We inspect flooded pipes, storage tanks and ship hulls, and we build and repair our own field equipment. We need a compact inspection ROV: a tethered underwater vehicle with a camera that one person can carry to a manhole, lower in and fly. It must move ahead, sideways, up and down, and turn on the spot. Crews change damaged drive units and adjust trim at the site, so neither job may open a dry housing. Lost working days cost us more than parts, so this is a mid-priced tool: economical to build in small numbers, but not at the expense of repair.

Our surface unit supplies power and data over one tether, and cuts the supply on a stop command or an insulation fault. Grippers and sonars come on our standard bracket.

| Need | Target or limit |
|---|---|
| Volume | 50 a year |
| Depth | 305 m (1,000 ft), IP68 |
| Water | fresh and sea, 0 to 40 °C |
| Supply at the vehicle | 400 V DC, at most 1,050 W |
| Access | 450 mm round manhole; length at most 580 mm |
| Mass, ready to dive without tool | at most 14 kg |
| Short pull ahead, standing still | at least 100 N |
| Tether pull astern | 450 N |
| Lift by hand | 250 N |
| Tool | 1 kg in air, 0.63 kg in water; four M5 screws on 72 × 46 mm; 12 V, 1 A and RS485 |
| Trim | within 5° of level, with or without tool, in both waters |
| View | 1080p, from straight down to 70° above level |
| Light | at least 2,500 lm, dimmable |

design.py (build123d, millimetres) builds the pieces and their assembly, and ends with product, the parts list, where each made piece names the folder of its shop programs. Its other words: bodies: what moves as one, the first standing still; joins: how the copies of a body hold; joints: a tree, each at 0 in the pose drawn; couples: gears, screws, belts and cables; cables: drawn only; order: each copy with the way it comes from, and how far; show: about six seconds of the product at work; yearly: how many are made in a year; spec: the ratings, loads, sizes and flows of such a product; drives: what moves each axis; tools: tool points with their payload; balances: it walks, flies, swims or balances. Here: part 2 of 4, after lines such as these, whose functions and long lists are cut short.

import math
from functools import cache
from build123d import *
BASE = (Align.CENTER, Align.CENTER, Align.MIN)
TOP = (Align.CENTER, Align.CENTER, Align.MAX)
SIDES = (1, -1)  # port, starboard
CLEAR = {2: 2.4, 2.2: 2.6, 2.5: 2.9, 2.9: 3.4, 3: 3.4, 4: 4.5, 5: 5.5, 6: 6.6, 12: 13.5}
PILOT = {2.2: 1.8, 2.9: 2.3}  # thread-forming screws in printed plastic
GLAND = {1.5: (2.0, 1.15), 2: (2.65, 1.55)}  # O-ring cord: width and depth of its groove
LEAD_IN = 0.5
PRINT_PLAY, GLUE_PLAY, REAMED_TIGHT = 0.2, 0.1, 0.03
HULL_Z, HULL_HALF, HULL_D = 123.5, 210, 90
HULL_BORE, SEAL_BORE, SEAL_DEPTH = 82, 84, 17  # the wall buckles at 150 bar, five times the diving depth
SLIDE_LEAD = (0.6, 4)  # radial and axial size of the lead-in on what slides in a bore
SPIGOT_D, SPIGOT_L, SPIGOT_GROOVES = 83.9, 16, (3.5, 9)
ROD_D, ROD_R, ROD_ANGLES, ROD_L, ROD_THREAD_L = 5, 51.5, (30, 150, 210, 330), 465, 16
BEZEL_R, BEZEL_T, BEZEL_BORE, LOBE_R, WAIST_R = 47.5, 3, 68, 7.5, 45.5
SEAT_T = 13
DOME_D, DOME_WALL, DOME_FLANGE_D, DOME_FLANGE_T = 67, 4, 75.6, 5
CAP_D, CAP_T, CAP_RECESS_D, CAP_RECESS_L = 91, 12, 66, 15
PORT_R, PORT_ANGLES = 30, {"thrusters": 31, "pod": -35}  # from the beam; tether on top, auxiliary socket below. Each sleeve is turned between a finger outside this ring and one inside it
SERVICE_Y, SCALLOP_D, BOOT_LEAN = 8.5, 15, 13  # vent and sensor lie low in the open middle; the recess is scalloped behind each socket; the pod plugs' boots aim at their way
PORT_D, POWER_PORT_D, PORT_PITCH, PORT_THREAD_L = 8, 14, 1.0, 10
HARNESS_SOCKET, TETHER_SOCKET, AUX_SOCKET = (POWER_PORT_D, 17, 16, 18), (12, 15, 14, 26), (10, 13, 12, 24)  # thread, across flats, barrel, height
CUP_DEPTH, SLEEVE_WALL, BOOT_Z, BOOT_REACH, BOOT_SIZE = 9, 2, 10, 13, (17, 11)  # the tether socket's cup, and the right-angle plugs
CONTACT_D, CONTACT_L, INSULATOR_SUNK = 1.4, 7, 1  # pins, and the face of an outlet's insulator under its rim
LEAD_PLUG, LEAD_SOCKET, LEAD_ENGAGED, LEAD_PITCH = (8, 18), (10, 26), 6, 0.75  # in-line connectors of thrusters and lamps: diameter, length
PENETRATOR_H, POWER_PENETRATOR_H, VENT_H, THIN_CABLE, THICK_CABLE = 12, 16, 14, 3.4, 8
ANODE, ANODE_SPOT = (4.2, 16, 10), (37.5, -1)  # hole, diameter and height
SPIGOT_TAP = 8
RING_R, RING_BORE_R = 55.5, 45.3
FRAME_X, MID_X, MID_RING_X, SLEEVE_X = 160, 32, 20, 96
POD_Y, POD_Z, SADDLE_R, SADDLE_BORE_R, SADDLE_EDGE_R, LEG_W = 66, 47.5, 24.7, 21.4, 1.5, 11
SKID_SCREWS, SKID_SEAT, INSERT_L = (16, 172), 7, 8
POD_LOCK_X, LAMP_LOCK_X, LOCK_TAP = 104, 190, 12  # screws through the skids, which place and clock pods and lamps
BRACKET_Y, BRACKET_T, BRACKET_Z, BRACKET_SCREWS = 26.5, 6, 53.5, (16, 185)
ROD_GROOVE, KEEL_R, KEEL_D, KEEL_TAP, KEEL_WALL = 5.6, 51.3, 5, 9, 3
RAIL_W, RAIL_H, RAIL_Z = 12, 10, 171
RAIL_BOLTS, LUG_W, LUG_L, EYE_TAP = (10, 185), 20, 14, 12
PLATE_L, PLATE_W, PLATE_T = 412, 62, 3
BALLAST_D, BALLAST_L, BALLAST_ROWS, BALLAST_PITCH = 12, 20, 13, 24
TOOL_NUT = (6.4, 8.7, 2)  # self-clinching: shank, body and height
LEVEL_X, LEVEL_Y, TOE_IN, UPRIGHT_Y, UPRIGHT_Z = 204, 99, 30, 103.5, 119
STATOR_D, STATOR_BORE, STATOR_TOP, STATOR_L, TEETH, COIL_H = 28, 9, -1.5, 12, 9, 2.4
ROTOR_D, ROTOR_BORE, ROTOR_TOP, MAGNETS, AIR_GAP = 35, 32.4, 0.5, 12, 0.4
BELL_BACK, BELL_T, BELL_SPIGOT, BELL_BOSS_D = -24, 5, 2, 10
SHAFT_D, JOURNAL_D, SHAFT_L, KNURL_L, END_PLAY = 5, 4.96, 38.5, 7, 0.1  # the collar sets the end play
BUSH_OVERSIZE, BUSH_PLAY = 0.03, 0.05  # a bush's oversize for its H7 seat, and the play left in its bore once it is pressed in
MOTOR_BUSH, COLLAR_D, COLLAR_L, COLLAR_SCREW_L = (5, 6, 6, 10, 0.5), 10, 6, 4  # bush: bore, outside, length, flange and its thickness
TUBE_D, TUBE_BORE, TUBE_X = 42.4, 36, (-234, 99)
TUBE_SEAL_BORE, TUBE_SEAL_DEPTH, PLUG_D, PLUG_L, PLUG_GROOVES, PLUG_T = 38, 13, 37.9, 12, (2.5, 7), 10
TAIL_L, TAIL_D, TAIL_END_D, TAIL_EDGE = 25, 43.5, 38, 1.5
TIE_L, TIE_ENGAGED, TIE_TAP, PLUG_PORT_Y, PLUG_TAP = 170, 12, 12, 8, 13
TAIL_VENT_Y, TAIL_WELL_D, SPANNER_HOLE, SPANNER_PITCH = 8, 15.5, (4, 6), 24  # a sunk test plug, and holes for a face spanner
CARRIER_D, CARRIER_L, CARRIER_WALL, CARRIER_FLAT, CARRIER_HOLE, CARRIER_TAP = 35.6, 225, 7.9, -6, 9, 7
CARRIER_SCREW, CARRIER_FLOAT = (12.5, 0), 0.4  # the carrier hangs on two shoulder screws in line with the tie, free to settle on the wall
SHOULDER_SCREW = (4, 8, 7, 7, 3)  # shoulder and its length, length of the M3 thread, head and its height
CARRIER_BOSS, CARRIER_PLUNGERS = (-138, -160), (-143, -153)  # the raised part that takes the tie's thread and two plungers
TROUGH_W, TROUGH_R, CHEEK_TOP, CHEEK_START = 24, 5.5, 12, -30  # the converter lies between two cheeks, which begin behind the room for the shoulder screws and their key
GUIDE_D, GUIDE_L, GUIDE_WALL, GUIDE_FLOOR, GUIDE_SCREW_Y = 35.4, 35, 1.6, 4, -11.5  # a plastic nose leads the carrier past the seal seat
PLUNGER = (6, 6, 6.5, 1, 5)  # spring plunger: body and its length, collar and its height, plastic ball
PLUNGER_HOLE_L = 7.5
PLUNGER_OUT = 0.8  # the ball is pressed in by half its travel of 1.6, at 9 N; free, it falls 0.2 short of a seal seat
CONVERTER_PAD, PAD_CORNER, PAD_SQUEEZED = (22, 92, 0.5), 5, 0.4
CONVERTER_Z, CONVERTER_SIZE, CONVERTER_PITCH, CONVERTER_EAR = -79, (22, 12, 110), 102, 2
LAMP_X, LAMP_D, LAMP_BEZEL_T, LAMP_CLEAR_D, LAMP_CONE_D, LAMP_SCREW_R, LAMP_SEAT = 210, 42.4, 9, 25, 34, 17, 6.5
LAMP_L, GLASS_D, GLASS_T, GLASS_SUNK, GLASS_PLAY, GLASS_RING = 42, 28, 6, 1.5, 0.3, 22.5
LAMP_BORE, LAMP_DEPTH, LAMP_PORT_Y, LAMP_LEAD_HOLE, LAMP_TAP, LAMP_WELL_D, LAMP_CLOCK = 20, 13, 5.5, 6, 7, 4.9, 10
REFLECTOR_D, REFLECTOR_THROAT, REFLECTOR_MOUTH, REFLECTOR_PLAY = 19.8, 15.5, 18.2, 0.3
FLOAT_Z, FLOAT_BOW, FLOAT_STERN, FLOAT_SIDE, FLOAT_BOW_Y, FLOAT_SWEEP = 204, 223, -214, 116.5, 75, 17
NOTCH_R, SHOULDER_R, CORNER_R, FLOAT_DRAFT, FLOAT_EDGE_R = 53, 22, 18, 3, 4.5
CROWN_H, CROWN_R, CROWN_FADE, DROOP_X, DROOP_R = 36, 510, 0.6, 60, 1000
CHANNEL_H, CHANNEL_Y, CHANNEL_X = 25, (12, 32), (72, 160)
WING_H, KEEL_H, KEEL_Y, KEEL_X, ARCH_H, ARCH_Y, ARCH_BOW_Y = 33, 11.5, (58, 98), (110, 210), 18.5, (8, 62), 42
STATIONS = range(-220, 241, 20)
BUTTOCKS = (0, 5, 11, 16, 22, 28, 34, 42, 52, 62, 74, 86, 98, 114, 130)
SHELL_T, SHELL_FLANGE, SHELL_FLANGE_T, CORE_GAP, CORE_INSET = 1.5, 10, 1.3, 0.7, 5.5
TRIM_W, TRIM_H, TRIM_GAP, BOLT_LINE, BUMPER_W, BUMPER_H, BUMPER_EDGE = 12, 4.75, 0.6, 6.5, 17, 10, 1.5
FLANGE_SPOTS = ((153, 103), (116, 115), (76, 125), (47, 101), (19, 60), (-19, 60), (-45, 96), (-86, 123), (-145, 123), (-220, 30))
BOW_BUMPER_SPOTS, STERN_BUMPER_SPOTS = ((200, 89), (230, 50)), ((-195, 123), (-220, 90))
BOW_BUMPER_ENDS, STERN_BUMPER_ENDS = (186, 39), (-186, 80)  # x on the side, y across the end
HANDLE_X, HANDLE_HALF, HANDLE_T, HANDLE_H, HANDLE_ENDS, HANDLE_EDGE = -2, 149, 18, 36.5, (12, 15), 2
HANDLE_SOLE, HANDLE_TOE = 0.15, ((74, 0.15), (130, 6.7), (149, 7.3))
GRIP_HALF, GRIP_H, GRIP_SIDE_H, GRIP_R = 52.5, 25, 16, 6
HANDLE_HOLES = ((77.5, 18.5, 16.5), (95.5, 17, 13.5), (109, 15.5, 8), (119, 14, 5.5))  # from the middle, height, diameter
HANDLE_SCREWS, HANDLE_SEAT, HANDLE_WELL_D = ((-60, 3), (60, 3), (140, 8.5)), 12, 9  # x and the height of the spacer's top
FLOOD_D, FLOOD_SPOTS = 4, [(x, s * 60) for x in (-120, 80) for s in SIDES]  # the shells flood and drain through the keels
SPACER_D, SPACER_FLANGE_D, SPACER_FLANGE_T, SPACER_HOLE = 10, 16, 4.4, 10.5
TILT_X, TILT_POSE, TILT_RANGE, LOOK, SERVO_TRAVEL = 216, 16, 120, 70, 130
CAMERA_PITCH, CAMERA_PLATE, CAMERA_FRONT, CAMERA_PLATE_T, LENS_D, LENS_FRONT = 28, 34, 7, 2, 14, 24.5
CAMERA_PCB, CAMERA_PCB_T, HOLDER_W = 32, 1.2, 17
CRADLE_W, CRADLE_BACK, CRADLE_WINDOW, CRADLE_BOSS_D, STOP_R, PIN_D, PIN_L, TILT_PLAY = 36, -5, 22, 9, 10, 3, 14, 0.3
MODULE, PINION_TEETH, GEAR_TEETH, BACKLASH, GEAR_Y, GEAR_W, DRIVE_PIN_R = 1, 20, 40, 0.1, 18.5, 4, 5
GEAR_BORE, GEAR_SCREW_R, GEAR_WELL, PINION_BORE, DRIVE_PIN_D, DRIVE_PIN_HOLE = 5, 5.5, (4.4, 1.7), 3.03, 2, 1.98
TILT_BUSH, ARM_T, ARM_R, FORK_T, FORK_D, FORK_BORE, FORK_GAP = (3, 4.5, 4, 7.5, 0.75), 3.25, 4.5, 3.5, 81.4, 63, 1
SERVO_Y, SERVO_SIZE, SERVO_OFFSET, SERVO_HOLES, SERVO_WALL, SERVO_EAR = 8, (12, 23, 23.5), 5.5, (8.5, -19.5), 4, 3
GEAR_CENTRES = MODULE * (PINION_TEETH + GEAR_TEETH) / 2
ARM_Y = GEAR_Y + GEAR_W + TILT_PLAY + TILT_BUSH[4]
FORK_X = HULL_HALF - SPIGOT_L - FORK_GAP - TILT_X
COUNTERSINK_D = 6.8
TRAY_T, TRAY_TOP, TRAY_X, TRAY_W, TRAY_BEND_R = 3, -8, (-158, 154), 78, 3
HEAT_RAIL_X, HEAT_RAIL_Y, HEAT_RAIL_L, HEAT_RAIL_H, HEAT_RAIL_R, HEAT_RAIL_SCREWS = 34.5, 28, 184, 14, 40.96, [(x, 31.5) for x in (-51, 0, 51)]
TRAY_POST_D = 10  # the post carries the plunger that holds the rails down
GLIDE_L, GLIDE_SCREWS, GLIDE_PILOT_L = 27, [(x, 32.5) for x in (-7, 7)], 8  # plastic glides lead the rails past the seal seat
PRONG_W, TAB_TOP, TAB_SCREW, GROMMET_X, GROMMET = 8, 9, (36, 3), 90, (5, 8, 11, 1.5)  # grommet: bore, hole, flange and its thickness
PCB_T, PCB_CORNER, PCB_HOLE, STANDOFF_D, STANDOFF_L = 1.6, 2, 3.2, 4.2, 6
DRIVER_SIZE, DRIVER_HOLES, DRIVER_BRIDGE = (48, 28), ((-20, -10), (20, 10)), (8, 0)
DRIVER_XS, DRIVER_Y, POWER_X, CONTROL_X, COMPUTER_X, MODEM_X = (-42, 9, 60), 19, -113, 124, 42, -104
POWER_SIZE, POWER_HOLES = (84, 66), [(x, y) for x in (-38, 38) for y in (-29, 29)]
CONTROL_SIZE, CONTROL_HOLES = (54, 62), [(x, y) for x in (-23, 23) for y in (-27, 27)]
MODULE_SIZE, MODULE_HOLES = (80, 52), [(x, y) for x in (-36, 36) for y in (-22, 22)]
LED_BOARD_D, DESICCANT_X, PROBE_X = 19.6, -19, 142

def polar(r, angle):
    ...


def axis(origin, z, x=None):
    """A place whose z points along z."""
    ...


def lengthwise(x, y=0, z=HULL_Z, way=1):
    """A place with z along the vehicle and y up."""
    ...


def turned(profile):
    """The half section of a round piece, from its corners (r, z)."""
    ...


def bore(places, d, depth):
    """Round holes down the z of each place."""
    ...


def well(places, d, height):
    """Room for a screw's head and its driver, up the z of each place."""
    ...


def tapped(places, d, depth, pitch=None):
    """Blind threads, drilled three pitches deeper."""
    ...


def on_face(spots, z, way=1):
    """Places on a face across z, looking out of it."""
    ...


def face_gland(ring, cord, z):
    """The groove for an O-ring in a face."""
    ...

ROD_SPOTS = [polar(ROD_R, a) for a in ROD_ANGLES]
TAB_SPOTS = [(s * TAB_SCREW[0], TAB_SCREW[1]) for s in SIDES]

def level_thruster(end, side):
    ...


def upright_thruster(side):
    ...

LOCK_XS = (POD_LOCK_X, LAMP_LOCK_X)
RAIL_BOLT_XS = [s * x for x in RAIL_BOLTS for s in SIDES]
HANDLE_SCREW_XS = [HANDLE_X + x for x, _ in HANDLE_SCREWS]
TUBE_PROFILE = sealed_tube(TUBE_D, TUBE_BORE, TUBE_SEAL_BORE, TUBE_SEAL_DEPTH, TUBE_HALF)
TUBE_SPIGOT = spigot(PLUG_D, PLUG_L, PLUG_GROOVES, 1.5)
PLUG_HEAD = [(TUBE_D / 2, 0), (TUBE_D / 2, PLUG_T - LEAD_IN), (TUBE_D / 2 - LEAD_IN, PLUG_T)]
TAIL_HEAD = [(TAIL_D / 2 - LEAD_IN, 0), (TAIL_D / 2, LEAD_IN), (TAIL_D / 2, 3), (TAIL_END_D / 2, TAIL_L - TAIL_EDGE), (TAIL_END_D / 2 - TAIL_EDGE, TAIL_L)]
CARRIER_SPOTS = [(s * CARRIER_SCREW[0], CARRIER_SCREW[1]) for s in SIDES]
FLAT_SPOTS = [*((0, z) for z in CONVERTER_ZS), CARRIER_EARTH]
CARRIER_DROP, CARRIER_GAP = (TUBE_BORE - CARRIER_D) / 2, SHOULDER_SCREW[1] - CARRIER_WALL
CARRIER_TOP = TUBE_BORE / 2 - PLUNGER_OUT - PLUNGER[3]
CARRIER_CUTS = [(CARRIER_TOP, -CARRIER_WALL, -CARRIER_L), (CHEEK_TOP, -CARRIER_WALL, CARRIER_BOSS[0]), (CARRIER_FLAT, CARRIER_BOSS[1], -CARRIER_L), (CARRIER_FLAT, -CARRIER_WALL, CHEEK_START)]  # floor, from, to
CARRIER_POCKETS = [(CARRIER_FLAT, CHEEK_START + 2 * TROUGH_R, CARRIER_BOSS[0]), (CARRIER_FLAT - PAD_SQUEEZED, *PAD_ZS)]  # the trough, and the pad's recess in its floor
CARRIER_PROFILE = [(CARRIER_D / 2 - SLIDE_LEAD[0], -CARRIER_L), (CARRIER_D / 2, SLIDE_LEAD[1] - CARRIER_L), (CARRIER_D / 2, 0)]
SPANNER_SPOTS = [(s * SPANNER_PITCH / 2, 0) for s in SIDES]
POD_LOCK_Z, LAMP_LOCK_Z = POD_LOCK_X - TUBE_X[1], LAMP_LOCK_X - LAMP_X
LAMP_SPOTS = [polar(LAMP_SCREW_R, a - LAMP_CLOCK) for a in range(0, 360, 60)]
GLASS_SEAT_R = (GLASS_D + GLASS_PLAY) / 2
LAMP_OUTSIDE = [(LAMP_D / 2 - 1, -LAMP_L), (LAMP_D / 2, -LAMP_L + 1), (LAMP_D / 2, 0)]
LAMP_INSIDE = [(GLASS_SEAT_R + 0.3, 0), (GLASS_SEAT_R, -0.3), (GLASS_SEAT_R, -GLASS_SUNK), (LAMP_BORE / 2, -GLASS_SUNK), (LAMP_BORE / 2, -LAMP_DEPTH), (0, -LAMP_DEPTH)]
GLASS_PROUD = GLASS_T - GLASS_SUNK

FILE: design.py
LAMP_BEZEL_FRONT = [(LAMP_CONE_D / 2, LAMP_BEZEL_T), (LAMP_CLEAR_D / 2, GLASS_PROUD + 1.2), (LAMP_CLEAR_D / 2, GLASS_PROUD)]
REFLECTOR_H = LAMP_DEPTH - GLASS_SUNK - PCB_T - REFLECTOR_PLAY


def make_lower_tube():
    with BuildPart() as tube:
        revolve(turned(TUBE_PROFILE))
    return tube.part


def make_tube_plug():
    with BuildPart() as plug:
        revolve(turned([(0, -PLUG_L), *TUBE_SPIGOT, *PLUG_HEAD, (0, PLUG_T)]))
        port = on_face([(0, PLUG_PORT_Y)], PLUG_T)
        bore(port, POWER_PORT_D, PLUG_TAP)
        bore(port, POWER_PORT_D - PORT_PITCH, PLUG_T + PLUG_L)
        tapped([axis((0, -TUBE_D / 2, POD_LOCK_Z), (0, -1, 0))], 4, LOCK_TAP)
        tapped(on_face(CARRIER_SPOTS, -PLUG_L, -1), 3, SPIGOT_TAP + 1)
    return plug.part


def make_tail_cap():
    with BuildPart() as cap:
        revolve(turned([(0, -PLUG_L), *TUBE_SPIGOT, *TAIL_HEAD, (0, TAIL_L)]))
        tapped(on_face([(0, 0)], -PLUG_L, -1), 6, TIE_TAP)
        vent = on_face([(0, TAIL_VENT_Y)], TAIL_L - VENT_H)
        well(vent, TAIL_WELL_D, VENT_H)
        bore(vent, PORT_D, PLUG_TAP)
        bore(vent, PORT_D - PORT_PITCH, TAIL_L + PLUG_L)
        bore(on_face(SPANNER_SPOTS, TAIL_L), *SPANNER_HOLE)
    return cap.part


def carrier_pocket(floor, start, end):
    with BuildSketch(Plane.ZX.offset(floor)) as pocket:
        with Locations(((start + end) / 2, 0)):
            RectangleRounded(start - end, TROUGH_W, TROUGH_R)
    return pocket.sketch


def make_converter_carrier():
    """Two plungers in its middle third press its round back on the tube's bare bore, under a film of the seals' grease. Its cheeks keep it straight under the tie's pull."""
    with BuildPart() as carrier:
        with BuildSketch(Plane.XZ.offset(CARRIER_DROP)):
            Polygon((0, 0), (0, -CARRIER_L), *CARRIER_PROFILE, align=None)
        revolve(axis=Axis((0, -CARRIER_DROP, 0), (0, 0, 1)))
        for floor, start, end in CARRIER_CUTS:
            with Locations((0, floor, start)):
                Box(TUBE_BORE, TUBE_BORE, start - end, align=(Align.CENTER, Align.MIN, Align.MAX), mode=Mode.SUBTRACT)
        for pocket in CARRIER_POCKETS:
            extrude(carrier_pocket(*pocket), TUBE_BORE, dir=(0, 1, 0), mode=Mode.SUBTRACT)
        bore(on_face([(0, PLUG_PORT_Y)], 0), CARRIER_HOLE, CARRIER_WALL)
        bore(on_face(CARRIER_SPOTS, 0), SHOULDER_SCREW[0] + 2 * CARRIER_FLOAT, CARRIER_WALL)
        bore([axis((0, CARRIER_TOP, z), (0, 1, 0)) for z in CARRIER_PLUNGERS], PLUNGER[0], PLUNGER_HOLE_L)
        tapped([axis((x, CARRIER_FLAT, z), (0, 1, 0)) for x, z in FLAT_SPOTS], 3, CARRIER_TAP)
        tapped(on_face([(0, 0)], CARRIER_BOSS[1], -1), 6, TIE_ENGAGED + 2)
        tapped(on_face([(0, GUIDE_SCREW_Y)], -CARRIER_L, -1), 3, SPIGOT_TAP)
    return carrier.part


def make_carrier_guide():
    r = GUIDE_D / 2
    with BuildPart() as guide:
        revolve(turned([(0, 0), (r - LEAD_IN, 0), (r, LEAD_IN), (r, GUIDE_L - SLIDE_LEAD[1]), (r - SLIDE_LEAD[0], GUIDE_L), (r - GUIDE_WALL, GUIDE_L), (r - GUIDE_WALL, GUIDE_FLOOR), (0, GUIDE_FLOOR)]))
        bore(on_face([(0, CARRIER_DROP)], GUIDE_FLOOR), CLEAR[6], GUIDE_FLOOR)
        bore(on_face([(0, GUIDE_SCREW_Y + CARRIER_DROP)], GUIDE_FLOOR), CLEAR[3], GUIDE_FLOOR)
    return guide.part


def make_lamp_body():
    with BuildPart() as body:
        revolve(turned([(0, -LAMP_L), *LAMP_OUTSIDE, *LAMP_INSIDE]))
        revolve(turned(face_gland(GLASS_RING, 1.5, -GLASS_SUNK)), mode=Mode.SUBTRACT)
        tapped(on_face(LAMP_SPOTS, 0), 2.5, LAMP_TAP)
        port = on_face([(0, LAMP_PORT_Y)], -LAMP_L, -1)
        tapped(port, PORT_D, PORT_THREAD_L + 2, PORT_PITCH)
        bore(port, LAMP_LEAD_HOLE, LAMP_L - LAMP_DEPTH)
        tapped([axis((0, -LAMP_D / 2, LAMP_LOCK_Z), (0, -1, 0))], 4, LOCK_TAP)
    return body.part


def make_lamp_bezel():
    with BuildPart() as bezel:
        revolve(turned([(GLASS_SEAT_R, GLASS_PROUD), (GLASS_SEAT_R, 0), (LAMP_D / 2, 0), (LAMP_D / 2, LAMP_BEZEL_T - LEAD_IN), (LAMP_D / 2 - LEAD_IN, LAMP_BEZEL_T), *LAMP_BEZEL_FRONT]))
        with Locations(*on_face(LAMP_SPOTS, LAMP_BEZEL_T)):
            CounterBoreHole(CLEAR[2.5] / 2, LAMP_WELL_D / 2, LAMP_BEZEL_T - LAMP_SEAT)
    return bezel.part


def make_reflector():
    with BuildPart() as reflector:
        revolve(turned([(REFLECTOR_THROAT / 2, 0), (REFLECTOR_D / 2, 0), (REFLECTOR_D / 2, REFLECTOR_H), (REFLECTOR_MOUTH / 2, REFLECTOR_H)]))
    return reflector.part


# Float

@cache
def float_plan(grow=0):
    """The foot of the float's wall, grown outward."""
    gain = math.tan(math.radians(FLOAT_SWEEP)) * (FLOAT_BOW - NOTCH_R / 2)
    with BuildSketch() as plan:
        Polygon((FLOAT_STERN, 0), (FLOAT_BOW, 0), (FLOAT_BOW, FLOAT_BOW_Y), (NOTCH_R / 2, FLOAT_BOW_Y + gain), (-NOTCH_R / 2, FLOAT_SIDE), (FLOAT_STERN, FLOAT_SIDE), align=None)
        with Locations((0, UPRIGHT_Y)):
            Circle(NOTCH_R, mode=Mode.SUBTRACT)
        fillet(plan.vertices().filter_by(lambda v: v.Y > UPRIGHT_Y and abs(v.X) < NOTCH_R), SHOULDER_R)
        fillet(plan.vertices().filter_by(lambda v: v.Y > 1 and not FLOAT_STERN + 1 < v.X < FLOAT_BOW - 1), CORNER_R)
        mirror(about=Plane.XZ)
        if grow:
            offset(amount=grow)
    return plan.sketch


def on_bolt_line(spots):
    line = float_plan(BOLT_LINE).face().outer_wire()
    return [(round(p.X, 1), round(p.Y, 1)) for p in (line.closest_points(Vector(spot))[0] for spot in spots)]


def both_sides(spots):
    return [(x, s * y) for x, y in spots for s in SIDES]


TRIM_BOLTS = [(FLOAT_BOW + BOLT_LINE, 0), *both_sides(on_bolt_line(FLANGE_SPOTS))]
BUMPER_BOLTS = both_sides(on_bolt_line(BOW_BUMPER_SPOTS + STERN_BUMPER_SPOTS))
SPACER_SPOTS = [(x, 0) for x in HANDLE_SCREW_XS]


def ease(v, start, end):
    t = min(max((v - start) / (end - start), 0), 1)
    return t * t * (3 - 2 * t)


def deck(x, y):
    """Height of the upper shell: crowned, drooping to the bow, with a channel for the hand."""
    crown = CROWN_H - y * y / (2 * CROWN_R) * (1 - CROWN_FADE * ease(x, *KEEL_X)) - max(x - DROOP_X, 0) ** 2 / (2 * DROOP_R)
    return crown - (crown - CHANNEL_H) * (1 - ease(abs(y), *CHANNEL_Y)) * (1 - ease(x, *CHANNEL_X))


def belly(x, y):
    """Depth of the lower shell: flat wings, two keels that fade toward the bow, and an arch over the hull."""
    fade = ease(x, *KEEL_X)
    low = WING_H + KEEL_H * (1 - ease(abs(y), *KEEL_Y)) * (1 - fade)
    return ARCH_H + (low - ARCH_H) * ease(abs(y), ARCH_Y[0], ARCH_Y[1] + (ARCH_BOW_Y - ARCH_Y[1]) * fade)


@cache
def float_loft(height, wall):
    """All that lies more than wall under the deck or the belly."""
    under = lambda x, y: height(x, y) - wall * math.hypot(1, height(x + 0.5, y) - height(x - 0.5, y), height(x, y + 0.5) - height(x, y - 0.5))
    with BuildPart() as body:
        for x in STATIONS:
            row = [(y, under(x, y)) for y in sorted({s * b for b in BUTTOCKS for s in SIDES})]
            with BuildSketch(Plane.YZ.offset(x)):
                with BuildLine():
                    Spline(row)
                    Polyline(row[-1], (row[-1][0], -5), (row[0][0], -5), row[0])
                make_face()
        loft()
    return body.part


@cache
def float_body(height, wall):
    with BuildPart() as body:
        extrude(float_plan(-wall), WING_H + KEEL_H + 5, taper=FLOAT_DRAFT)
        add(float_loft(height, wall), mode=Mode.INTERSECT)
        fillet(body.faces().filter_by(GeomType.BSPLINE).sort_by(SortBy.AREA)[-1].edges(), FLOAT_EDGE_R - wall)
    return body.part


def make_shell(height, drains=()):
    with BuildPart() as shell:
        extrude(float_plan(SHELL_FLANGE), SHELL_FLANGE_T)
        bore(on_face(TRIM_BOLTS + BUMPER_BOLTS, SHELL_FLANGE_T), CLEAR[3], SHELL_FLANGE_T)
        add(float_body(height, 0))
        add(float_body(height, SHELL_T), mode=Mode.SUBTRACT)
        well(on_face(SPACER_SPOTS, 0), SPACER_HOLE, CROWN_H)
        for spot in drains:
            well(on_face([spot], 0), FLOOD_D, WING_H + KEEL_H + 1)
    return shell.part


def make_upper_shell():
    return make_shell(deck)


def make_lower_shell():
    return make_shell(belly, FLOOD_SPOTS)


def make_core(height):
    with BuildPart() as core:
        extrude(float_plan(-CORE_INSET), WING_H + KEEL_H)
        add(float_loft(height, SHELL_T + CORE_GAP), mode=Mode.INTERSECT)
        well(on_face(SPACER_SPOTS, 0), SPACER_HOLE, CROWN_H)
    return core.part


def make_upper_core():
    return make_core(deck)


def make_lower_core():
    return make_core(belly)


def make_trim(end):
    with BuildPart() as trim:
        extrude(Pos(0, 0, PRINT_PLAY) * float_plan(TRIM_W), TRIM_H - PRINT_PLAY)
        chamfer(trim.faces().filter_by(Axis.Z).edges(), LEAD_IN)
        extrude(float_plan(TRIM_GAP), TRIM_H, mode=Mode.SUBTRACT)
        extrude(float_plan(SHELL_FLANGE + 0.3), SHELL_FLANGE_T, mode=Mode.SUBTRACT)  # the lip hides the shell's edge
        bore(on_face(TRIM_BOLTS + BUMPER_BOLTS, TRIM_H), CLEAR[3], TRIM_H)
        split(bisect_by=Plane.YZ.offset(end * PRINT_PLAY / 2), keep=Keep.TOP if end > 0 else Keep.BOTTOM)
    return trim.part


def make_bow_trim():
    return make_trim(1)


def make_stern_trim():
    return make_trim(-1)


def make_bumper(ends, sweep):
    x, y = ends
    far, side_end = math.copysign(2 * FLOAT_BOW, x), lambda at: x + math.tan(math.radians(sweep)) * (at - FLOAT_BOW_Y - BUMPER_W)
    with BuildPart() as bumper:
        with BuildSketch() as plan:
            add(float_plan(BUMPER_W))
            add(float_plan(2 * TRIM_GAP), mode=Mode.SUBTRACT)
            Polygon((side_end(y), y), (far, y), (far, 2 * FLOAT_SIDE), (side_end(2 * FLOAT_SIDE), 2 * FLOAT_SIDE), align=None, mode=Mode.INTERSECT)
            fillet(plan.vertices().filter_by(lambda v: min(abs(v.Y - y), abs(v.X - side_end(v.Y))) < 0.01), BUMPER_EDGE + LEAD_IN)
        extrude(amount=BUMPER_H, both=True)
        chamfer(bumper.faces().filter_by(Axis.Z).edges(), BUMPER_EDGE)
        extrude(float_plan(TRIM_W + PRINT_PLAY), TRIM_H, both=True, mode=Mode.SUBTRACT)
        bore(on_face(BUMPER_BOLTS, BUMPER_H), CLEAR[3], 2 * BUMPER_H)
    return bumper.part


def make_bow_bumper():
    return make_bumper(BOW_BUMPER_ENDS, FLOAT_SWEEP)


def make_stern_bumper():
    return make_bumper(STERN_BUMPER_ENDS, 0)


@cache
def handle_outline():
    with BuildSketch() as outline:
        with BuildLine():
            arch = ThreePointArc((-HANDLE_HALF, HANDLE_ENDS[0]), (0, HANDLE_H), (HANDLE_HALF, HANDLE_ENDS[1]))
            Polyline(arch @ 1, *reversed(HANDLE_TOE), (GRIP_HALF, HANDLE_SOLE), (GRIP_HALF, GRIP_SIDE_H))
            ThreePointArc((GRIP_HALF, GRIP_SIDE_H), (0, GRIP_H), (-GRIP_HALF, GRIP_SIDE_H))
            Polyline((-GRIP_HALF, GRIP_SIDE_H), (-GRIP_HALF, HANDLE_SOLE), (-HANDLE_HALF, HANDLE_SOLE), arch @ 0)
        make_face()
        fillet(outline.vertices().filter_by(lambda v: abs(v.Y - GRIP_SIDE_H) < 0.01), GRIP_R)
        fillet(outline.vertices().filter_by(lambda v: abs(v.X) > HANDLE_HALF - 1 and v.Y > HANDLE_ENDS[0] - 1), 2 * HANDLE_EDGE)
    return outline.sketch


def make_handle():
    with BuildPart() as handle:
        extrude(handle_outline(), HANDLE_T / 2, both=True)
        chamfer(handle.faces().filter_by(Axis.Z).edges(), HANDLE_EDGE)
        for x, y, d in HANDLE_HOLES:
            bore(on_face([(s * x, y) for s in SIDES], HANDLE_T / 2), d, HANDLE_T)
        for x, spacer_top in HANDLE_SCREWS:
            seat = axis((x, HANDLE_SEAT, 0), (0, 1, 0))
            well([seat], HANDLE_WELL_D, HANDLE_H)
            bore([seat], CLEAR[5], HANDLE_SEAT)
            bore([axis((x, spacer_top, 0), (0, 1, 0))], SPACER_D + PRINT_PLAY, spacer_top)
    return handle.part


def spacer_profile(top):
    length, r = FLOAT_Z + CHANNEL_H + top - RAIL_Z - RAIL_H, SPACER_D / 2
    return [(r - LEAD_IN, length), (r, length - LEAD_IN), (r, SPACER_FLANGE_T), (SPACER_FLANGE_D / 2, SPACER_FLANGE_T), (SPACER_FLANGE_D / 2, 0)]


def make_spacer(top):
    with BuildPart() as spacer:
        outside = spacer_profile(top)
        revolve(turned([*outside, (CLEAR[5] / 2, 0), (CLEAR[5] / 2, outside[0][1])]))
    return spacer.part


def make_float_spacer():
    return make_spacer(HANDLE_SCREWS[0][1])


def make_bow_spacer():
    return make_spacer(HANDLE_SCREWS[2][1])


# Camera tilt

CAMERA_BACK = CAMERA_FRONT - CAMERA_PLATE_T - CAMERA_PCB_T
CAMERA_SPOTS = [(x * CAMERA_PITCH / 2, y * CAMERA_PITCH / 2) for x in SIDES for y in SIDES]
GEAR_SPOTS = [(0, s * GEAR_SCREW_R) for s in SIDES]


def sideways(y, x=0, z=0, way=1):
    """A place with z along the tilt axis."""
    return axis((x, y, z), (0, way, 0), (1, 0, 0))


def gear_outline(teeth):
    """Involute teeth of 20 degrees, the first on x."""
    pitch_r, angle = MODULE * teeth / 2, math.radians(20)
    base_r, root_r, tip_r = pitch_r * math.cos(angle), pitch_r - 1.25 * MODULE, pitch_r + MODULE
    involute = lambda a: math.tan(a) - a
    half = lambda r: math.degrees((math.pi * MODULE - 2 * BACKLASH) / (4 * pitch_r) + involute(angle) - involute(math.acos(min(base_r / r, 1))))
    start = max(base_r, root_r + 0.2)
    radii = [start + (tip_r - start) * k / 4 for k in range(5)]
    with BuildSketch() as outline:
        with BuildLine():
            for k in range(teeth):
                at, step = 360 * k / teeth, 360 / teeth
                for s in SIDES:
                    Line(polar(root_r, at + s * half(start)), polar(start, at + s * half(start)))
                    Spline([polar(r, at + s * half(r)) for r in radii])
                RadiusArc(polar(tip_r, at + half(tip_r)), polar(tip_r, at - half(tip_r)), tip_r)
                RadiusArc(polar(root_r, at + step - half(start)), polar(root_r, at + half(start)), root_r)
        make_face()
    return outline.sketch


def make_tilt_pinion():
    with BuildPart() as pinion:
        extrude(gear_outline(PINION_TEETH), GEAR_W, dir=(0, 0, 1))
        Hole(PINION_BORE / 2)
        bore(on_face([(0, DRIVE_PIN_R)], GEAR_W), DRIVE_PIN_HOLE, GEAR_W)
    return pinion.part


def make_servo_gear():
    with BuildPart() as gear:
        extrude(gear_outline(GEAR_TEETH), GEAR_W, dir=(0, 0, 1))
        Hole(GEAR_BORE / 2)
        with Locations(*on_face(GEAR_SPOTS, GEAR_W)):
            CounterBoreHole(CLEAR[2] / 2, GEAR_WELL[0] / 2, GEAR_WELL[1])
    return gear.part


def make_camera_cradle():
    with BuildPart() as cradle:
        with BuildSketch(Plane.YZ.offset(CRADLE_BACK)):
            RectangleRounded(CRADLE_W, CAMERA_PLATE, 3)
            RectangleRounded(CRADLE_WINDOW, CRADLE_WINDOW, 3, mode=Mode.SUBTRACT)
        extrude(amount=CAMERA_BACK - CRADLE_BACK)
        with BuildSketch(Plane.XZ.offset(-CRADLE_W / 2)):  # seat of the pinion
            with Locations(((CAMERA_BACK + CRADLE_BACK) / 2, 0)):
                Rectangle(CAMERA_BACK - CRADLE_BACK, 2 * DRIVE_PIN_R + 4)
        extrude(amount=CRADLE_W / 2 - GEAR_Y)
        with BuildSketch(Plane.XZ.offset(CRADLE_W / 2)):  # boss on the far side
            Circle(CRADLE_BOSS_D / 2)
            Rectangle(STOP_R, 4, align=(Align.MIN, Align.CENTER))
        extrude(amount=GEAR_Y + GEAR_W - CRADLE_W / 2)
        with Locations((STOP_R, -GEAR_Y - GEAR_W, 0)):  # stop lug, which meets the fork's arm past each limit
            Box(3, 3, 4, align=(Align.MAX, Align.MAX, Align.CENTER))
        bore([sideways(ARM_Y)], PIN_D + GLUE_PLAY, 2 * ARM_Y)
        bore([sideways(GEAR_Y, z=-DRIVE_PIN_R)], DRIVE_PIN_D + GLUE_PLAY, 4.5)
        bore([lengthwise(CAMERA_BACK, y, z) for y, z in CAMERA_SPOTS], PILOT[2.2], CAMERA_BACK - CRADLE_BACK)
    return cradle.part


def make_camera_plate():
    with BuildPart() as plate:
        with BuildSketch():
            RectangleRounded(CAMERA_PLATE, CAMERA_PLATE, 3)
            RectangleRounded(HOLDER_W + 2 * PRINT_PLAY, HOLDER_W + 2 * PRINT_PLAY, 1, mode=Mode.SUBTRACT)
        extrude(amount=CAMERA_PLATE_T)
        bore(on_face(CAMERA_SPOTS, CAMERA_PLATE_T), CLEAR[2.2], CAMERA_PLATE_T)
    return plate.part

def make_camera_fork():
    """Stands on the tray, so that camera and servo go in and out with their boards; its rim guides them in the hull."""
    back = FORK_X - FORK_T
    with BuildPart() as fork:
        with BuildSketch(Plane.YZ.offset(back)):
            Circle(FORK_D / 2)
            with BuildSketch(mode=Mode.SUBTRACT):
                Circle(FORK_BORE / 2)
                Rectangle(2 * ARM_Y, FORK_BORE, mode=Mode.INTERSECT)
        extrude(amount=FORK_T)
        for s in SIDES:
            with BuildSketch(Plane.XZ.offset(s * ARM_Y)):
                Circle(ARM_R)
                Rectangle(-FORK_X, 2 * ARM_R, align=(Align.MAX, Align.CENTER))
            extrude(amount=s * ARM_T)
        with BuildSketch(Plane.XZ.offset(-SERVO_Y)):  # wall for the servo, open to the rear
            with Locations((FORK_X, 0)):
                Rectangle(FORK_X + GEAR_CENTRES + SERVO_SIZE[0] / 2, FORK_BORE + 4, align=(Align.MAX, Align.CENTER))
            with Locations((-GEAR_CENTRES, -SERVO_OFFSET)):
                Rectangle(SERVO_SIZE[0] + 2 * PRINT_PLAY, SERVO_SIZE[1] + 2 * PRINT_PLAY, mode=Mode.SUBTRACT)
        extrude(amount=SERVO_WALL)
        bore([sideways(ARM_Y + ARM_T)], TILT_BUSH[1], 2 * (ARM_Y + ARM_T))
        bore([sideways(SERVO_Y, -GEAR_CENTRES, z) for z in SERVO_HOLES], CLEAR[2], SERVO_WALL)
        with Locations(*[lengthwise(FORK_X, y, z) for y, z in TAB_SPOTS]):
            CounterSinkHole(CLEAR[3] / 2, COUNTERSINK_D / 2, FORK_T, 90)
    return fork.part


# Electronics

DRIVER_SPOTS = [(x, s * DRIVER_Y) for x in DRIVER_XS for s in SIDES]
UPPER_STANDOFFS = [(x + u, y + v) for x, y in DRIVER_SPOTS for u, v in DRIVER_HOLES] + [(POWER_X + u, v) for u, v in POWER_HOLES] + [(CONTROL_X + u, v) for u, v in CONTROL_HOLES]
LOWER_STANDOFFS = [(x + u, v) for x in (COMPUTER_X, MODEM_X) for u, v in MODULE_HOLES]
HEAT_RAIL_SPOTS = [(HEAT_RAIL_X + x, s * y) for s in SIDES for x, y in HEAT_RAIL_SCREWS]
TAB_X, FORK_TAB_X = SPIGOT_L - HULL_HALF, TILT_X + FORK_X - FORK_T
GLIDE_X = HEAT_RAIL_X + (HEAT_RAIL_L + GLIDE_L) / 2 + PRINT_PLAY
GLIDE_SPOTS = [(GLIDE_X + x, s * y) for s in SIDES for x, y in GLIDE_SCREWS]
TRAY_POST_L = HULL_BORE / 2 - PLUNGER_OUT - PLUNGER[3] - TRAY_TOP


def make_tray():
    with BuildPart() as tray:
        with BuildSketch(Plane.XY.offset(TRAY_TOP - TRAY_T)):
            with Locations((TRAY_X[0], 0)):
                Rectangle(TRAY_X[1] - TRAY_X[0], TRAY_W, align=(Align.MIN, Align.CENTER))
            with Locations((GROMMET_X, 0)):
                Circle(GROMMET[1] / 2, mode=Mode.SUBTRACT)
        extrude(amount=TRAY_T)
        for root, tip in zip(TRAY_X, (TAB_X, FORK_TAB_X)):  # prongs, bent up for the stern cap and the camera's fork
            inner = tip + math.copysign(TRAY_T, root - tip)
            for y in (TRAY_W / 2, PRONG_W - TRAY_W / 2):
                with BuildSketch(Plane.XZ.offset(-y)) as prong:
                    Polygon((root, TRAY_TOP), (inner, TRAY_TOP), (inner, TAB_TOP), (tip, TAB_TOP), (tip, TRAY_TOP - TRAY_T), (root, TRAY_TOP - TRAY_T), align=None)
                    fillet(prong.vertices().sort_by_distance((inner, TRAY_TOP))[0], TRAY_BEND_R)
                    fillet(prong.vertices().sort_by_distance((tip, TRAY_TOP - TRAY_T))[0], TRAY_BEND_R + TRAY_T)
                extrude(amount=PRONG_W, dir=(0, -1, 0))
        bore(on_face([*HEAT_RAIL_SPOTS, *GLIDE_SPOTS, (HEAT_RAIL_X, 0)], TRAY_TOP), CLEAR[3], TRAY_T)
        bore(on_face(UPPER_STANDOFFS + LOWER_STANDOFFS, TRAY_TOP), STANDOFF_D, TRAY_T)
        bore([lengthwise(x, y, z) for x in (TAB_X + TRAY_T, FORK_TAB_X) for y, z in TAB_SPOTS], CLEAR[3], TRAY_T)
    return tray.part


def runner(r, length):
    """A length under the tray's edge, round like the hull's bore, with a lead-in at each end."""
    end = [(length / 2 - SLIDE_LEAD[1], r), (length / 2, r - SLIDE_LEAD[0]), (length / 2, 0)]
    with BuildPart() as blank:
        with BuildSketch():
            Polygon(*end, *((-x, y) for x, y in reversed(end)), align=None)
        revolve(axis=Axis.X)
        with Locations((0, HEAT_RAIL_Y, TRAY_TOP - TRAY_T)):
            Box(length, r, HEAT_RAIL_H, align=(Align.CENTER, Align.MIN, Align.MAX), mode=Mode.INTERSECT)
    return blank.part


def make_heat_rail():
    """Lies on the hull's bore under the tray's weight and its plunger, and passes the boards' heat to the wall."""
    with BuildPart() as rail:
        add(runner(HEAT_RAIL_R, HEAT_RAIL_L))
        tapped(on_face(HEAT_RAIL_SCREWS, TRAY_TOP - TRAY_T), 3, SPIGOT_TAP - 1)
    return rail.part


def make_tray_glide():
    """Lies in the bore, with the fork's rim, before its rail reaches the tube."""
    with BuildPart() as glide:
        add(runner(FORK_D / 2, GLIDE_L))
        bore(on_face(GLIDE_SCREWS, TRAY_TOP - TRAY_T), PILOT[2.9], GLIDE_PILOT_L)
    return glide.part


def make_tray_post():
    with BuildPart() as post:
        Cylinder(TRAY_POST_D / 2, TRAY_POST_L, align=BASE)
        bore(on_face([(0, 0)], TRAY_POST_L), PLUNGER[0], PLUNGER_HOLE_L)
        tapped(on_face([(0, 0)], 0, -1), 3, SPIGOT_TAP)
    return post.part


def make_board(size, holes):
    with BuildPart() as board:
        with BuildSketch():
            RectangleRounded(*size, PCB_CORNER)
            with Locations(*holes):
                Circle(PCB_HOLE / 2, mode=Mode.SUBTRACT)
        extrude(amount=PCB_T)
    return board.part


def make_driver_board():
    return make_board(DRIVER_SIZE, DRIVER_HOLES)


def make_power_board():
    return make_board(POWER_SIZE, POWER_HOLES)


def make_control_board():
    return make_board(CONTROL_SIZE, CONTROL_HOLES)


def make_lamp_board():
    with BuildPart() as board:
        Cylinder(LED_BOARD_D / 2, PCB_T, align=BASE)
    return board.part


# Bought units

def make_dome():
    with BuildPart() as dome:
        Sphere(DOME_D / 2, arc_size1=0, align=BASE)
        Cylinder(DOME_FLANGE_D / 2, DOME_FLANGE_T, align=BASE)
        Sphere(DOME_D / 2 - DOME_WALL, mode=Mode.SUBTRACT)
    return dome.part


def make_lamp_glass():
    with BuildPart() as glass:
        Cylinder(GLASS_D / 2, GLASS_T, align=BASE)
    return glass.part


def make_stator():
    r = STATOR_D / 2
    with BuildPart() as stator:
        with BuildSketch():
            Circle(r)
            Circle(r - 1.2, mode=Mode.SUBTRACT)
            with PolarLocations(r, TEETH, start_angle=180 / TEETH):
                Rectangle(4, 1.8, mode=Mode.SUBTRACT)
            Circle(STATOR_BORE / 2 + 2.6)
            with PolarLocations(r * 0.7, TEETH):
                Rectangle(r / 2, 2)
            Circle(STATOR_BORE / 2, mode=Mode.SUBTRACT)
        extrude(amount=-STATOR_L)
        with BuildSketch(Plane.XY.offset(COIL_H)):
            with PolarLocations(r * 0.7, TEETH):
                RectangleRounded(r * 0.36, 4.8, 1.2)
        extrude(amount=-STATOR_L - 2 * COIL_H)
    return stator.part


def make_magnet_ring():
    with BuildPart() as ring:
        revolve(turned([(ROTOR_BORE / 2, ROTOR_TOP), (ROTOR_D / 2, ROTOR_TOP), (ROTOR_D / 2, BELL_BACK + BELL_T), (ROTOR_BORE / 2, BELL_BACK + BELL_T)]))
        with BuildSketch(Plane.XY.offset(STATOR_TOP + 0.5)):
            Circle(ROTOR_BORE / 2 + 0.1)
            Circle(STATOR_D / 2 + AIR_GAP, mode=Mode.SUBTRACT)
            with PolarLocations(ROTOR_BORE / 2, MAGNETS):
                Rectangle(5, 1.4, mode=Mode.SUBTRACT)
        extrude(amount=-STATOR_L - 1)
    return ring.part


def make_bush(inside, outside, length, flange, lip):
    with BuildPart() as bush:
        r, seat = (inside + BUSH_PLAY) / 2, (outside + BUSH_OVERSIZE) / 2
        revolve(turned([(r, lip), (flange / 2, lip), (flange / 2, 0), (seat, 0), (seat, lip - length + 0.3), (seat - 0.2, lip - length), (r, lip - length)]))
    return bush.part


def make_collar():
    with BuildPart() as collar:
        Cylinder(COLLAR_D / 2, COLLAR_L, align=BASE)
        Hole(SHAFT_D / 2 + 0.01)
        well([axis((0, 0, COLLAR_L / 2), (1, 0, 0))], 3, COLLAR_D)
    return collar.part


def make_port_fitting(thread, flats, nose_d, height, inside, depth=None):
    """A bulkhead fitting: thread below z = 0, flange with its O-ring's groove, hexagon and nose above."""
    with BuildPart() as fitting:
        r, length, (_, groove) = thread / 2, PORT_THREAD_L, GLAND[1.5]
        revolve(turned([(0, -length), (r - LEAD_IN, -length), (r, LEAD_IN - length), (r, groove), (r + 1.9, groove), (r + 1.9, 0), (r + 2.7, 0), (r + 2.7, 3),
                        (nose_d / 2, 3), (nose_d / 2, height - LEAD_IN), (nose_d / 2 - LEAD_IN, height), (0, height)]))
        with BuildSketch(Plane.XY.offset(3)):
            RegularPolygon(flats / 2, 6, major_radius=False)
        extrude(amount=4.5)
        bore([Pos(0, 0, height)], inside, depth or height + length)
    return fitting.part


def contact_circle(barrel_d, count):
    return PolarLocations(barrel_d / 4 - 0.3, count, 90)


def make_inlet(thread, flats, barrel_d, height, pins):
    """The tether's bulkhead connector: pins in a keyed cup, dead once the tether is off."""
    with BuildPart() as inlet:
        add(make_port_fitting(thread, flats, barrel_d, height, barrel_d - 3, CUP_DEPTH))
        with Locations((0, 0, height - CUP_DEPTH)):
            with contact_circle(barrel_d, pins):
                Cylinder(CONTACT_D / 2, CONTACT_L, align=BASE)
            with Locations((0, 1.5 - barrel_d / 2)):
                Box(1.2, 1.4, CUP_DEPTH - 1, align=BASE)
    return inlet.part


def make_outlet(thread, flats, barrel_d, height, contacts):
    """A bulkhead connector that gives power: female contacts, which begin 3 down in the narrow holes of a keyed insulator, and a thread on the barrel for the plug's sleeve."""
    with BuildPart() as outlet:
        add(make_port_fitting(thread, flats, barrel_d, height, barrel_d - 3, INSULATOR_SUNK))
        with Locations((0, 0, height - INSULATOR_SUNK)):
            with contact_circle(barrel_d, contacts):
                Cylinder(CONTACT_D / 2, CONTACT_L + 1, align=TOP, mode=Mode.SUBTRACT)
            with Locations((0, 2 - barrel_d / 2)):
                Box(1.4, 1.2, CONTACT_L + 1, align=TOP, mode=Mode.SUBTRACT)
    return outlet.part


def make_socket_plug(barrel_d, pins, boot=False):
    """z = 0 on the outlet's rim: pins and a key on a rubber face, a locking sleeve round them, and a moulded back whose boot points along y."""
    r, back = barrel_d / 2, BOOT_Z + BOOT_SIZE[1] / 2 + LEAD_IN if boot else BOOT_Z
    with BuildPart() as plug:
        revolve(turned([(0, -INSULATOR_SUNK), (r - 1.8, -INSULATOR_SUNK), (r - 1.5, 0), (r, 0), (r, 1 - CUP_DEPTH), (r + SLEEVE_WALL, 1 - CUP_DEPTH),
                        (r + SLEEVE_WALL, 3), (r + 1, 4), (r + 1, back - LEAD_IN), (r + LEAD_IN, back), (0, back)]))
        if boot:
            with BuildSketch(Plane.XZ):
                with Locations((0, BOOT_Z)):
                    RectangleRounded(*BOOT_SIZE, 4)
            extrude(amount=-BOOT_REACH)
        with Locations((0, 0, -INSULATOR_SUNK)):
            with contact_circle(barrel_d, pins):
                Cylinder(CONTACT_D / 2, CONTACT_L - LEAD_IN, align=TOP)
            with Locations((0, 2.1 - r)):
                Box(1.2, 0.8, CONTACT_L, align=TOP)
    return plug.part


def make_lead_plug():
    d, length = LEAD_PLUG
    with BuildPart() as plug:
        revolve(turned([(0, 0), (THIN_CABLE / 2 + 1, 0), (d / 2, 5), (d / 2, length - LEAD_IN), (d / 2 - LEAD_IN, length), (0, length)]))
    return plug.part


def make_lead_socket():
    d, length = LEAD_SOCKET
    with BuildPart() as socket:
        revolve(turned([(0, 0), (d / 2 - LEAD_IN, 0), (d / 2, LEAD_IN), (d / 2, length - 8), (THIN_CABLE / 2 + 1, length), (0, length)]))
        well([Pos()], LEAD_PLUG[0], LEAD_ENGAGED)
    return socket.part


def make_tether_eye():
    with BuildPart() as eye:
        with Locations(Pos(0, 0, 11) * Rot(90, 0, 0)):
            Torus(7, 2.25)
        Cylinder(4.8, 3.5, align=BASE)
        Cylinder(2.5, EYE_TAP - 2, align=TOP)
    return eye.part


def make_converter():
    w, h, length = CONVERTER_SIZE
    with BuildPart() as converter:
        Box(w, length, CONVERTER_EAR, align=BASE)
        Box(w, CONVERTER_PITCH - 9, h, align=BASE)
        bore(on_face([(0, s * CONVERTER_PITCH / 2) for s in SIDES], CONVERTER_EAR), CLEAR[3], CONVERTER_EAR)
    return converter.part


def make_converter_pad():
    with BuildPart() as pad:
        Box(*CONVERTER_PAD, align=BASE)
        fillet(pad.edges().filter_by(Axis.Z), PAD_CORNER)
    return pad.part


def make_plunger():
    d, length, collar, lip, ball = PLUNGER
    r = (d + BUSH_OVERSIZE) / 2
    with BuildPart() as plunger:
        revolve(turned([(0, -length), (r - 0.3, -length), (r, LEAD_IN - length), (r, 0), (collar / 2, 0), (collar / 2, lip), (0, lip)]))
        with Locations((0, 0, lip + PLUNGER_OUT - ball / 2)):
            Sphere(ball / 2)
    return plunger.part


def make_shoulder_screw():
    d, length, tip, head, height = SHOULDER_SCREW
    with BuildPart() as screw:
        revolve(turned([*shank(3, length + tip)[:-1], (1.5, -length), (d / 2, -length), (d / 2, 0), (head / 2, 0), (head / 2, height - 0.3), (head / 2 - 0.3, height), (0, height)]))
        hex_socket(2, height, 2)
    return screw.part


def make_module(blocks):
    """A bought unit on its base, with its larger parts: x, y, length, width and height of each."""
    with BuildPart() as module:
        add(make_board(MODULE_SIZE, MODULE_HOLES))
        for x, y, *size in blocks:
            with Locations((x, y, PCB_T)):
                Box(*size, align=BASE)
    return module.part


def make_block(length, width, height):
    with BuildPart() as block:
        Box(length, width, height, align=BASE)
        fillet(block.edges().filter_by(Axis.Z), min(length, width) / 8)
    return block.part


def make_grommet():
    inside, hole, flange, lip = GROMMET
    upper = [(hole / 2, TRAY_T / 2), (flange / 2, TRAY_T / 2), (flange / 2 - lip / 2, TRAY_T / 2 + lip), (inside / 2, TRAY_T / 2 + lip)]
    with BuildPart() as grommet:
        revolve(turned(upper + [(r, -z) for r, z in reversed(upper)]))
    return grommet.part


def make_leak_probe():
    with BuildPart() as probe:
        Box(14, 10, 3, align=BASE)
        Box(4, 6, 24, align=BASE)
        with Locations((0, 0, 23)):
            Box(14, 8, 4, align=BASE)
    return probe.part


def make_camera():
    with BuildPart() as camera:
        Box(CAMERA_PCB, CAMERA_PCB, CAMERA_PCB_T, align=BASE)
        Box(HOLDER_W, HOLDER_W, 6.5, align=BASE)
        front = LENS_FRONT - CAMERA_BACK
        revolve(turned([(0, 0), (LENS_D / 2 + 0.5, 0), (LENS_D / 2 + 0.5, 13), (6, 13), (6, front - 5), (LENS_D / 2, front - 5), (LENS_D / 2, front - 0.5), (LENS_D / 2 - 0.5, front),
                        (4.8, front), (4.2, front - 1), (2.2, front - 0.4), (0, front - 0.2)]))  # M12 lens
        Box(10, 5, 3, align=TOP)
        bore(on_face(CAMERA_SPOTS, CAMERA_PCB_T), CLEAR[2], CAMERA_PCB_T)
    return camera.part


def make_servo():
    w, length, h = SERVO_SIZE
    top = GEAR_Y - SERVO_Y - 4
    with BuildPart() as servo:
        with Locations((0, SERVO_OFFSET, top)):
            Box(w, length, h, align=TOP)
        with Locations((0, SERVO_OFFSET, 0)):
            Box(w, length + 10, SERVO_EAR, align=BASE)
        bore(on_face([(0, -z) for z in SERVO_HOLES], SERVO_EAR), 2.2, SERVO_EAR)
        bore([Pos(0, 0, top)], GEAR_BORE + 0.06, 6)
    return servo.part


def make_servo_horn():
    with BuildPart() as horn:
        Cylinder(GEAR_SCREW_R + 2.5, 3, align=TOP)
        Cylinder(GEAR_BORE / 2, 10, align=TOP)
        Cylinder(GEAR_BORE / 2 - 0.02, 2, align=BASE)
        bore(on_face(GEAR_SPOTS, 0), 2, 3)
    return horn.part


# Standard parts

def shank(d, length, point=None):
    tip = point or 0.12 * d
    return [(0, -length), (d / 2 - min(tip, 0.4 * d), -length), (d / 2, tip - length), (d / 2, 0)]


def hex_socket(flats, top, depth):
    with BuildSketch(Plane.XY.offset(top)) as socket:
        RegularPolygon(flats / 2, 6, major_radius=False)
    extrude(socket.sketch, -depth, mode=Mode.SUBTRACT)


def make_cap_screw(d, length):
    head, key = {2.5: (4.5, 2), 3: (5.5, 2.5), 4: (7, 3), 5: (8.5, 4)}[d]
    with BuildPart() as screw:
        revolve(turned([*shank(d, length), (head / 2, 0), (head / 2, 0.9 * d), (head / 2 - 0.1 * d, d), (0, d)]))
        hex_socket(key, d, 0.55 * d)
    return screw.part


def round_head(d, length, head, rim, height, point=None):
    with BuildSketch(Plane.XZ) as section:
        with BuildLine():
            Polyline((0.29 * head, height), (0, height), *shank(d, length, point), (head / 2, 0), (head / 2, rim))
            RadiusArc((head / 2, rim), (0.29 * head, height), -0.55 * head)
        make_face()
    return section.sketch


def make_button_screw(length):
    with BuildPart() as screw:
        revolve(round_head(3, length, 5.7, 0.3, 1.65))
        hex_socket(2, 1.65, 1.1)
    return screw.part


def make_pan_screw(d, length):
    head, height, point = {2: (4, 1.6, None), 3: (5.6, 2.4, None), 2.2: (4.2, 1.8, 1.8), 2.9: (5.5, 2.4, 2.3)}[d]
    with BuildPart() as screw:
        revolve(round_head(d, length, head, 0.45 * height, height, point))
        with Locations(Pos(0, 0, height), Pos(0, 0, height) * Rot(0, 0, 90)):
            Box(0.52 * head, 0.13 * head, 0.6 * height, align=TOP, mode=Mode.SUBTRACT)
    return screw.part


def make_countersunk_screw(length):
    with BuildPart() as screw:
        revolve(turned([*shank(3, length)[:-1], (1.5, -1.86), (3.36, 0), (0, 0)]))
        hex_socket(2, 0, 1.1)
    return screw.part


def make_set_screw(d, length):
    with BuildPart() as screw:
        revolve(turned([*shank(d, length), (0, 0)]))
        hex_socket(d / 2, 0, d / 2)
    return screw.part


def hexagon(flats, height):
    """A hexagon with its corners turned off."""
    corner, edge = flats / math.sqrt(3), flats / 16
    with BuildPart() as prism:
        with BuildSketch():
            RegularPolygon(flats / 2, 6, major_radius=False)
        extrude(amount=height)
        revolve(turned([(0, 0), (flats / 2, 0), (corner + 0.01, edge), (corner + 0.01, height - edge), (flats / 2, height), (0, height)]), mode=Mode.INTERSECT)
    return prism.part


def make_ballast_bolt():
    with BuildPart() as bolt:
        add(hexagon(18, 7.5))
        revolve(turned([*shank(BALLAST_D, BALLAST_L), (0, 0)]))
    return bolt.part


def make_nut(d, flats, height, locking=0):
    with BuildPart() as nut:
        add(hexagon(flats, height))
        if locking:
            revolve(turned([(0, height), (0.47 * flats, height), (0.47 * flats, locking - 0.5), (0.4 * flats, locking), (0, locking)]))
        Hole(d / 2)
    return nut.part


def make_clinch_nut(d):
    neck, body, height = TOOL_NUT
    with BuildPart() as nut:
        revolve(turned([(d / 2, -0.9), (neck / 2, -0.9), (neck / 2, 0), (body / 2, 0), (body / 2, height), (d / 2, height)]))
    return nut.part


def make_cap_nut():
    with BuildPart() as nut:
        add(hexagon(8, 4))
        Cylinder(3.8, 6.2, align=BASE)
        with Locations((0, 0, 6.2)):
            Sphere(3.8, arc_size1=0, align=BASE)
        well([Pos()], 5, 7.5)
    return nut.part


def make_ring(inside, outside, height, align=BASE):
    with BuildPart() as ring:
        Cylinder(outside / 2, height, align=align)
        Hole(inside / 2)
    return ring.part


def make_rod(d, length, align=TOP):
    with BuildPart() as rod:
        Cylinder(d / 2, length, align=align)
        chamfer(rod.edges().filter_by(GeomType.CIRCLE), d / 10)
    return rod.part


def make_o_ring(inside, cord):
    with BuildPart() as ring:
        Torus((inside + cord) / 2, cord / 2)
    return ring.part


# Places

UP, DOWN, FORE, AFT = (0, 0, 1), (0, 0, -1), (1, 0, 0), (-1, 0, 0)
OVER, ABOUT = Rot(180, 0, 0), Rot(0, 0, 180)
THRUSTER_NAMES = [f"{row} {side} thruster" for row in ("bow", "vertical", "stern") for side in ("port", "starboard")]
THRUSTERS = [*(level_thruster(1, s) for s in SIDES), *(upright_thruster(s) for s in SIDES), *(level_thruster(-1, s) for s in SIDES)]
ROTORS = [thruster * Rot(0, 0, angle) for thruster, angle in zip(THRUSTERS, (20, 140, 75, 110, 160, 66))]
RIGHT_HANDED, LEFT_HANDED = (0, 3, 5), (1, 2, 4)
SEAT, CAP = lengthwise(HULL_HALF), lengthwise(-HULL_HALF, way=-1)
PLUGS = [lengthwise(TUBE_X[1], s * POD_Y, POD_Z) for s in SIDES]
TAILS = [lengthwise(TUBE_X[0], s * POD_Y, POD_Z, -1) for s in SIDES]
CARRIERS = [plug * Pos(0, 0, -PLUG_L - CARRIER_GAP) for plug in PLUGS]
LAMPS = [lengthwise(LAMP_X, s * POD_Y, POD_Z) for s in SIDES]
FLOAT, HULL = Pos(0, 0, FLOAT_Z), Pos(0, 0, HULL_Z)
COVERS = {"Port cover-1": 1, "Starboard cover-1": -1, "Stern cover-1": 1, "Stern cover-2": -1}
FORK = Pos(TILT_X, 0, HULL_Z)
CRADLE = FORK * Rot(0, TILT_POSE, 0)
SERVO_ANGLE = 180 / GEAR_TEETH - TILT_POSE * PINION_TEETH / GEAR_TEETH
HORN = FORK * sideways(GEAR_Y, -GEAR_CENTRES) * Rot(0, 0, SERVO_ANGLE)
BOARD_Z = HULL_Z + TRAY_TOP - TRAY_T + STANDOFF_L
MODULE_Z = HULL_Z + TRAY_TOP - STANDOFF_L
PORTS_X = -HULL_HALF - CAP_T
CONNECTOR_R, UPRIGHT_LEAD_ANGLE = RING_BORE_R + LEAD_SOCKET[0] / 2, 9  # the in-line connectors lie between hull and covers
LEAD_PLUG_XS, LAMP_PLUG = ((FRAME_X - 4, -1), (MID_X + 2, 1), (4 - FRAME_X, 1)), (92, 13, 74.5)  # x and the way each points; place of the lamp's


def within(outer, inner):
    return [a * b for a in outer for b in inner]


def stern_port(use, side):
    y, z = polar(PORT_R, PORT_ANGLES[use])
    return lengthwise(PORTS_X, side * y, HULL_Z + z, -1)


def lead_plug(row, side):
    (x, way), (y, z) = LEAD_PLUG_XS[row], polar(CONNECTOR_R, UPRIGHT_LEAD_ANGLE * (row == 1))
    return axis((x, side * y, HULL_Z + z), (way, 0, 0), (0, side, 0))


def in_grooves(grooves, cord):
    return [Pos(0, 0, -z - GLAND[cord][0] / 2) for z in grooves]


PENETRATORS = within(LAMPS, on_face([(0, LAMP_PORT_Y)], -LAMP_L, -1))
POWER_PENETRATORS = within(PLUGS, on_face([(0, PLUG_PORT_Y)], PLUG_T))
VENTS, SENSOR = [lengthwise(PORTS_X, SERVICE_Y, way=-1), *within(TAILS, on_face([(0, TAIL_VENT_Y)], TAIL_L - VENT_H))], lengthwise(PORTS_X, -SERVICE_Y, way=-1)
THRUSTER_SOCKETS, POD_SOCKETS = [stern_port("thrusters", s) for s in SIDES], [stern_port("pod", s) * Rot(0, 0, 180 + s * BOOT_LEAN) for s in SIDES]
TETHER, AUX, ANODE_PLACE = (CAP * Pos(*spot, CAP_T) for spot in ((0, PORT_R), (0, -PORT_R), ANODE_SPOT))
SMALL_PORTS = {f"{name}-{n}": place for name, places in (("Penetrator", PENETRATORS), ("Vent plug", VENTS), ("Depth sensor", [SENSOR])) for n, place in enumerate(places, 1)}
POWER_PORTS = {f"{name}-{n}": place for name, places in (("Power penetrator", POWER_PENETRATORS), ("Thruster socket", THRUSTER_SOCKETS), ("Pod socket", POD_SOCKETS)) for n, place in enumerate(places, 1)}
ON_SOCKET = Pos(0, 0, HARNESS_SOCKET[3])
LEAD_PLUGS = [lead_plug(row, s) for row in range(3) for s in SIDES] + [lengthwise(LAMP_PLUG[0], s * LAMP_PLUG[1], LAMP_PLUG[2], -1) for s in SIDES]
RODS = within([lengthwise(ROD_L / 2)], on_face(ROD_SPOTS, 0))
TRAY_POST = Pos(HEAT_RAIL_X, 0, HULL_Z + TRAY_TOP)
PLUNGERS = [*within(CARRIERS, [axis((0, CARRIER_TOP, z), (0, 1, 0)) for z in CARRIER_PLUNGERS]), TRAY_POST * Pos(0, 0, TRAY_POST_L)]
GUIDES = within(CARRIERS, [Pos(0, -CARRIER_DROP, -CARRIER_L) * Rot(0, 180, 0)])
UNDER_PLATE = BRACKET_Z - PLATE_T
UNDER_FLANGE = Pos(0, 0, GLAND[1.5][1] / 2)
FEET = [(e * x, s * POD_Y) for x in SKID_SCREWS for e in SIDES for s in SIDES]
LOCKS = [(x, s * POD_Y) for x in LOCK_XS for s in SIDES]
KEEL_ENDS = [lengthwise(e * HULL_HALF, 0, HULL_Z - KEEL_R, e) for e in SIDES]
RAIL_SEATS = [[axis((x, s * LUG_W / 2, RAIL_Z + RAIL_H / 2), (0, s, 0)) for x in RAIL_BOLT_XS] for s in SIDES]
BEZEL_FACE = SEAT_T + BEZEL_T
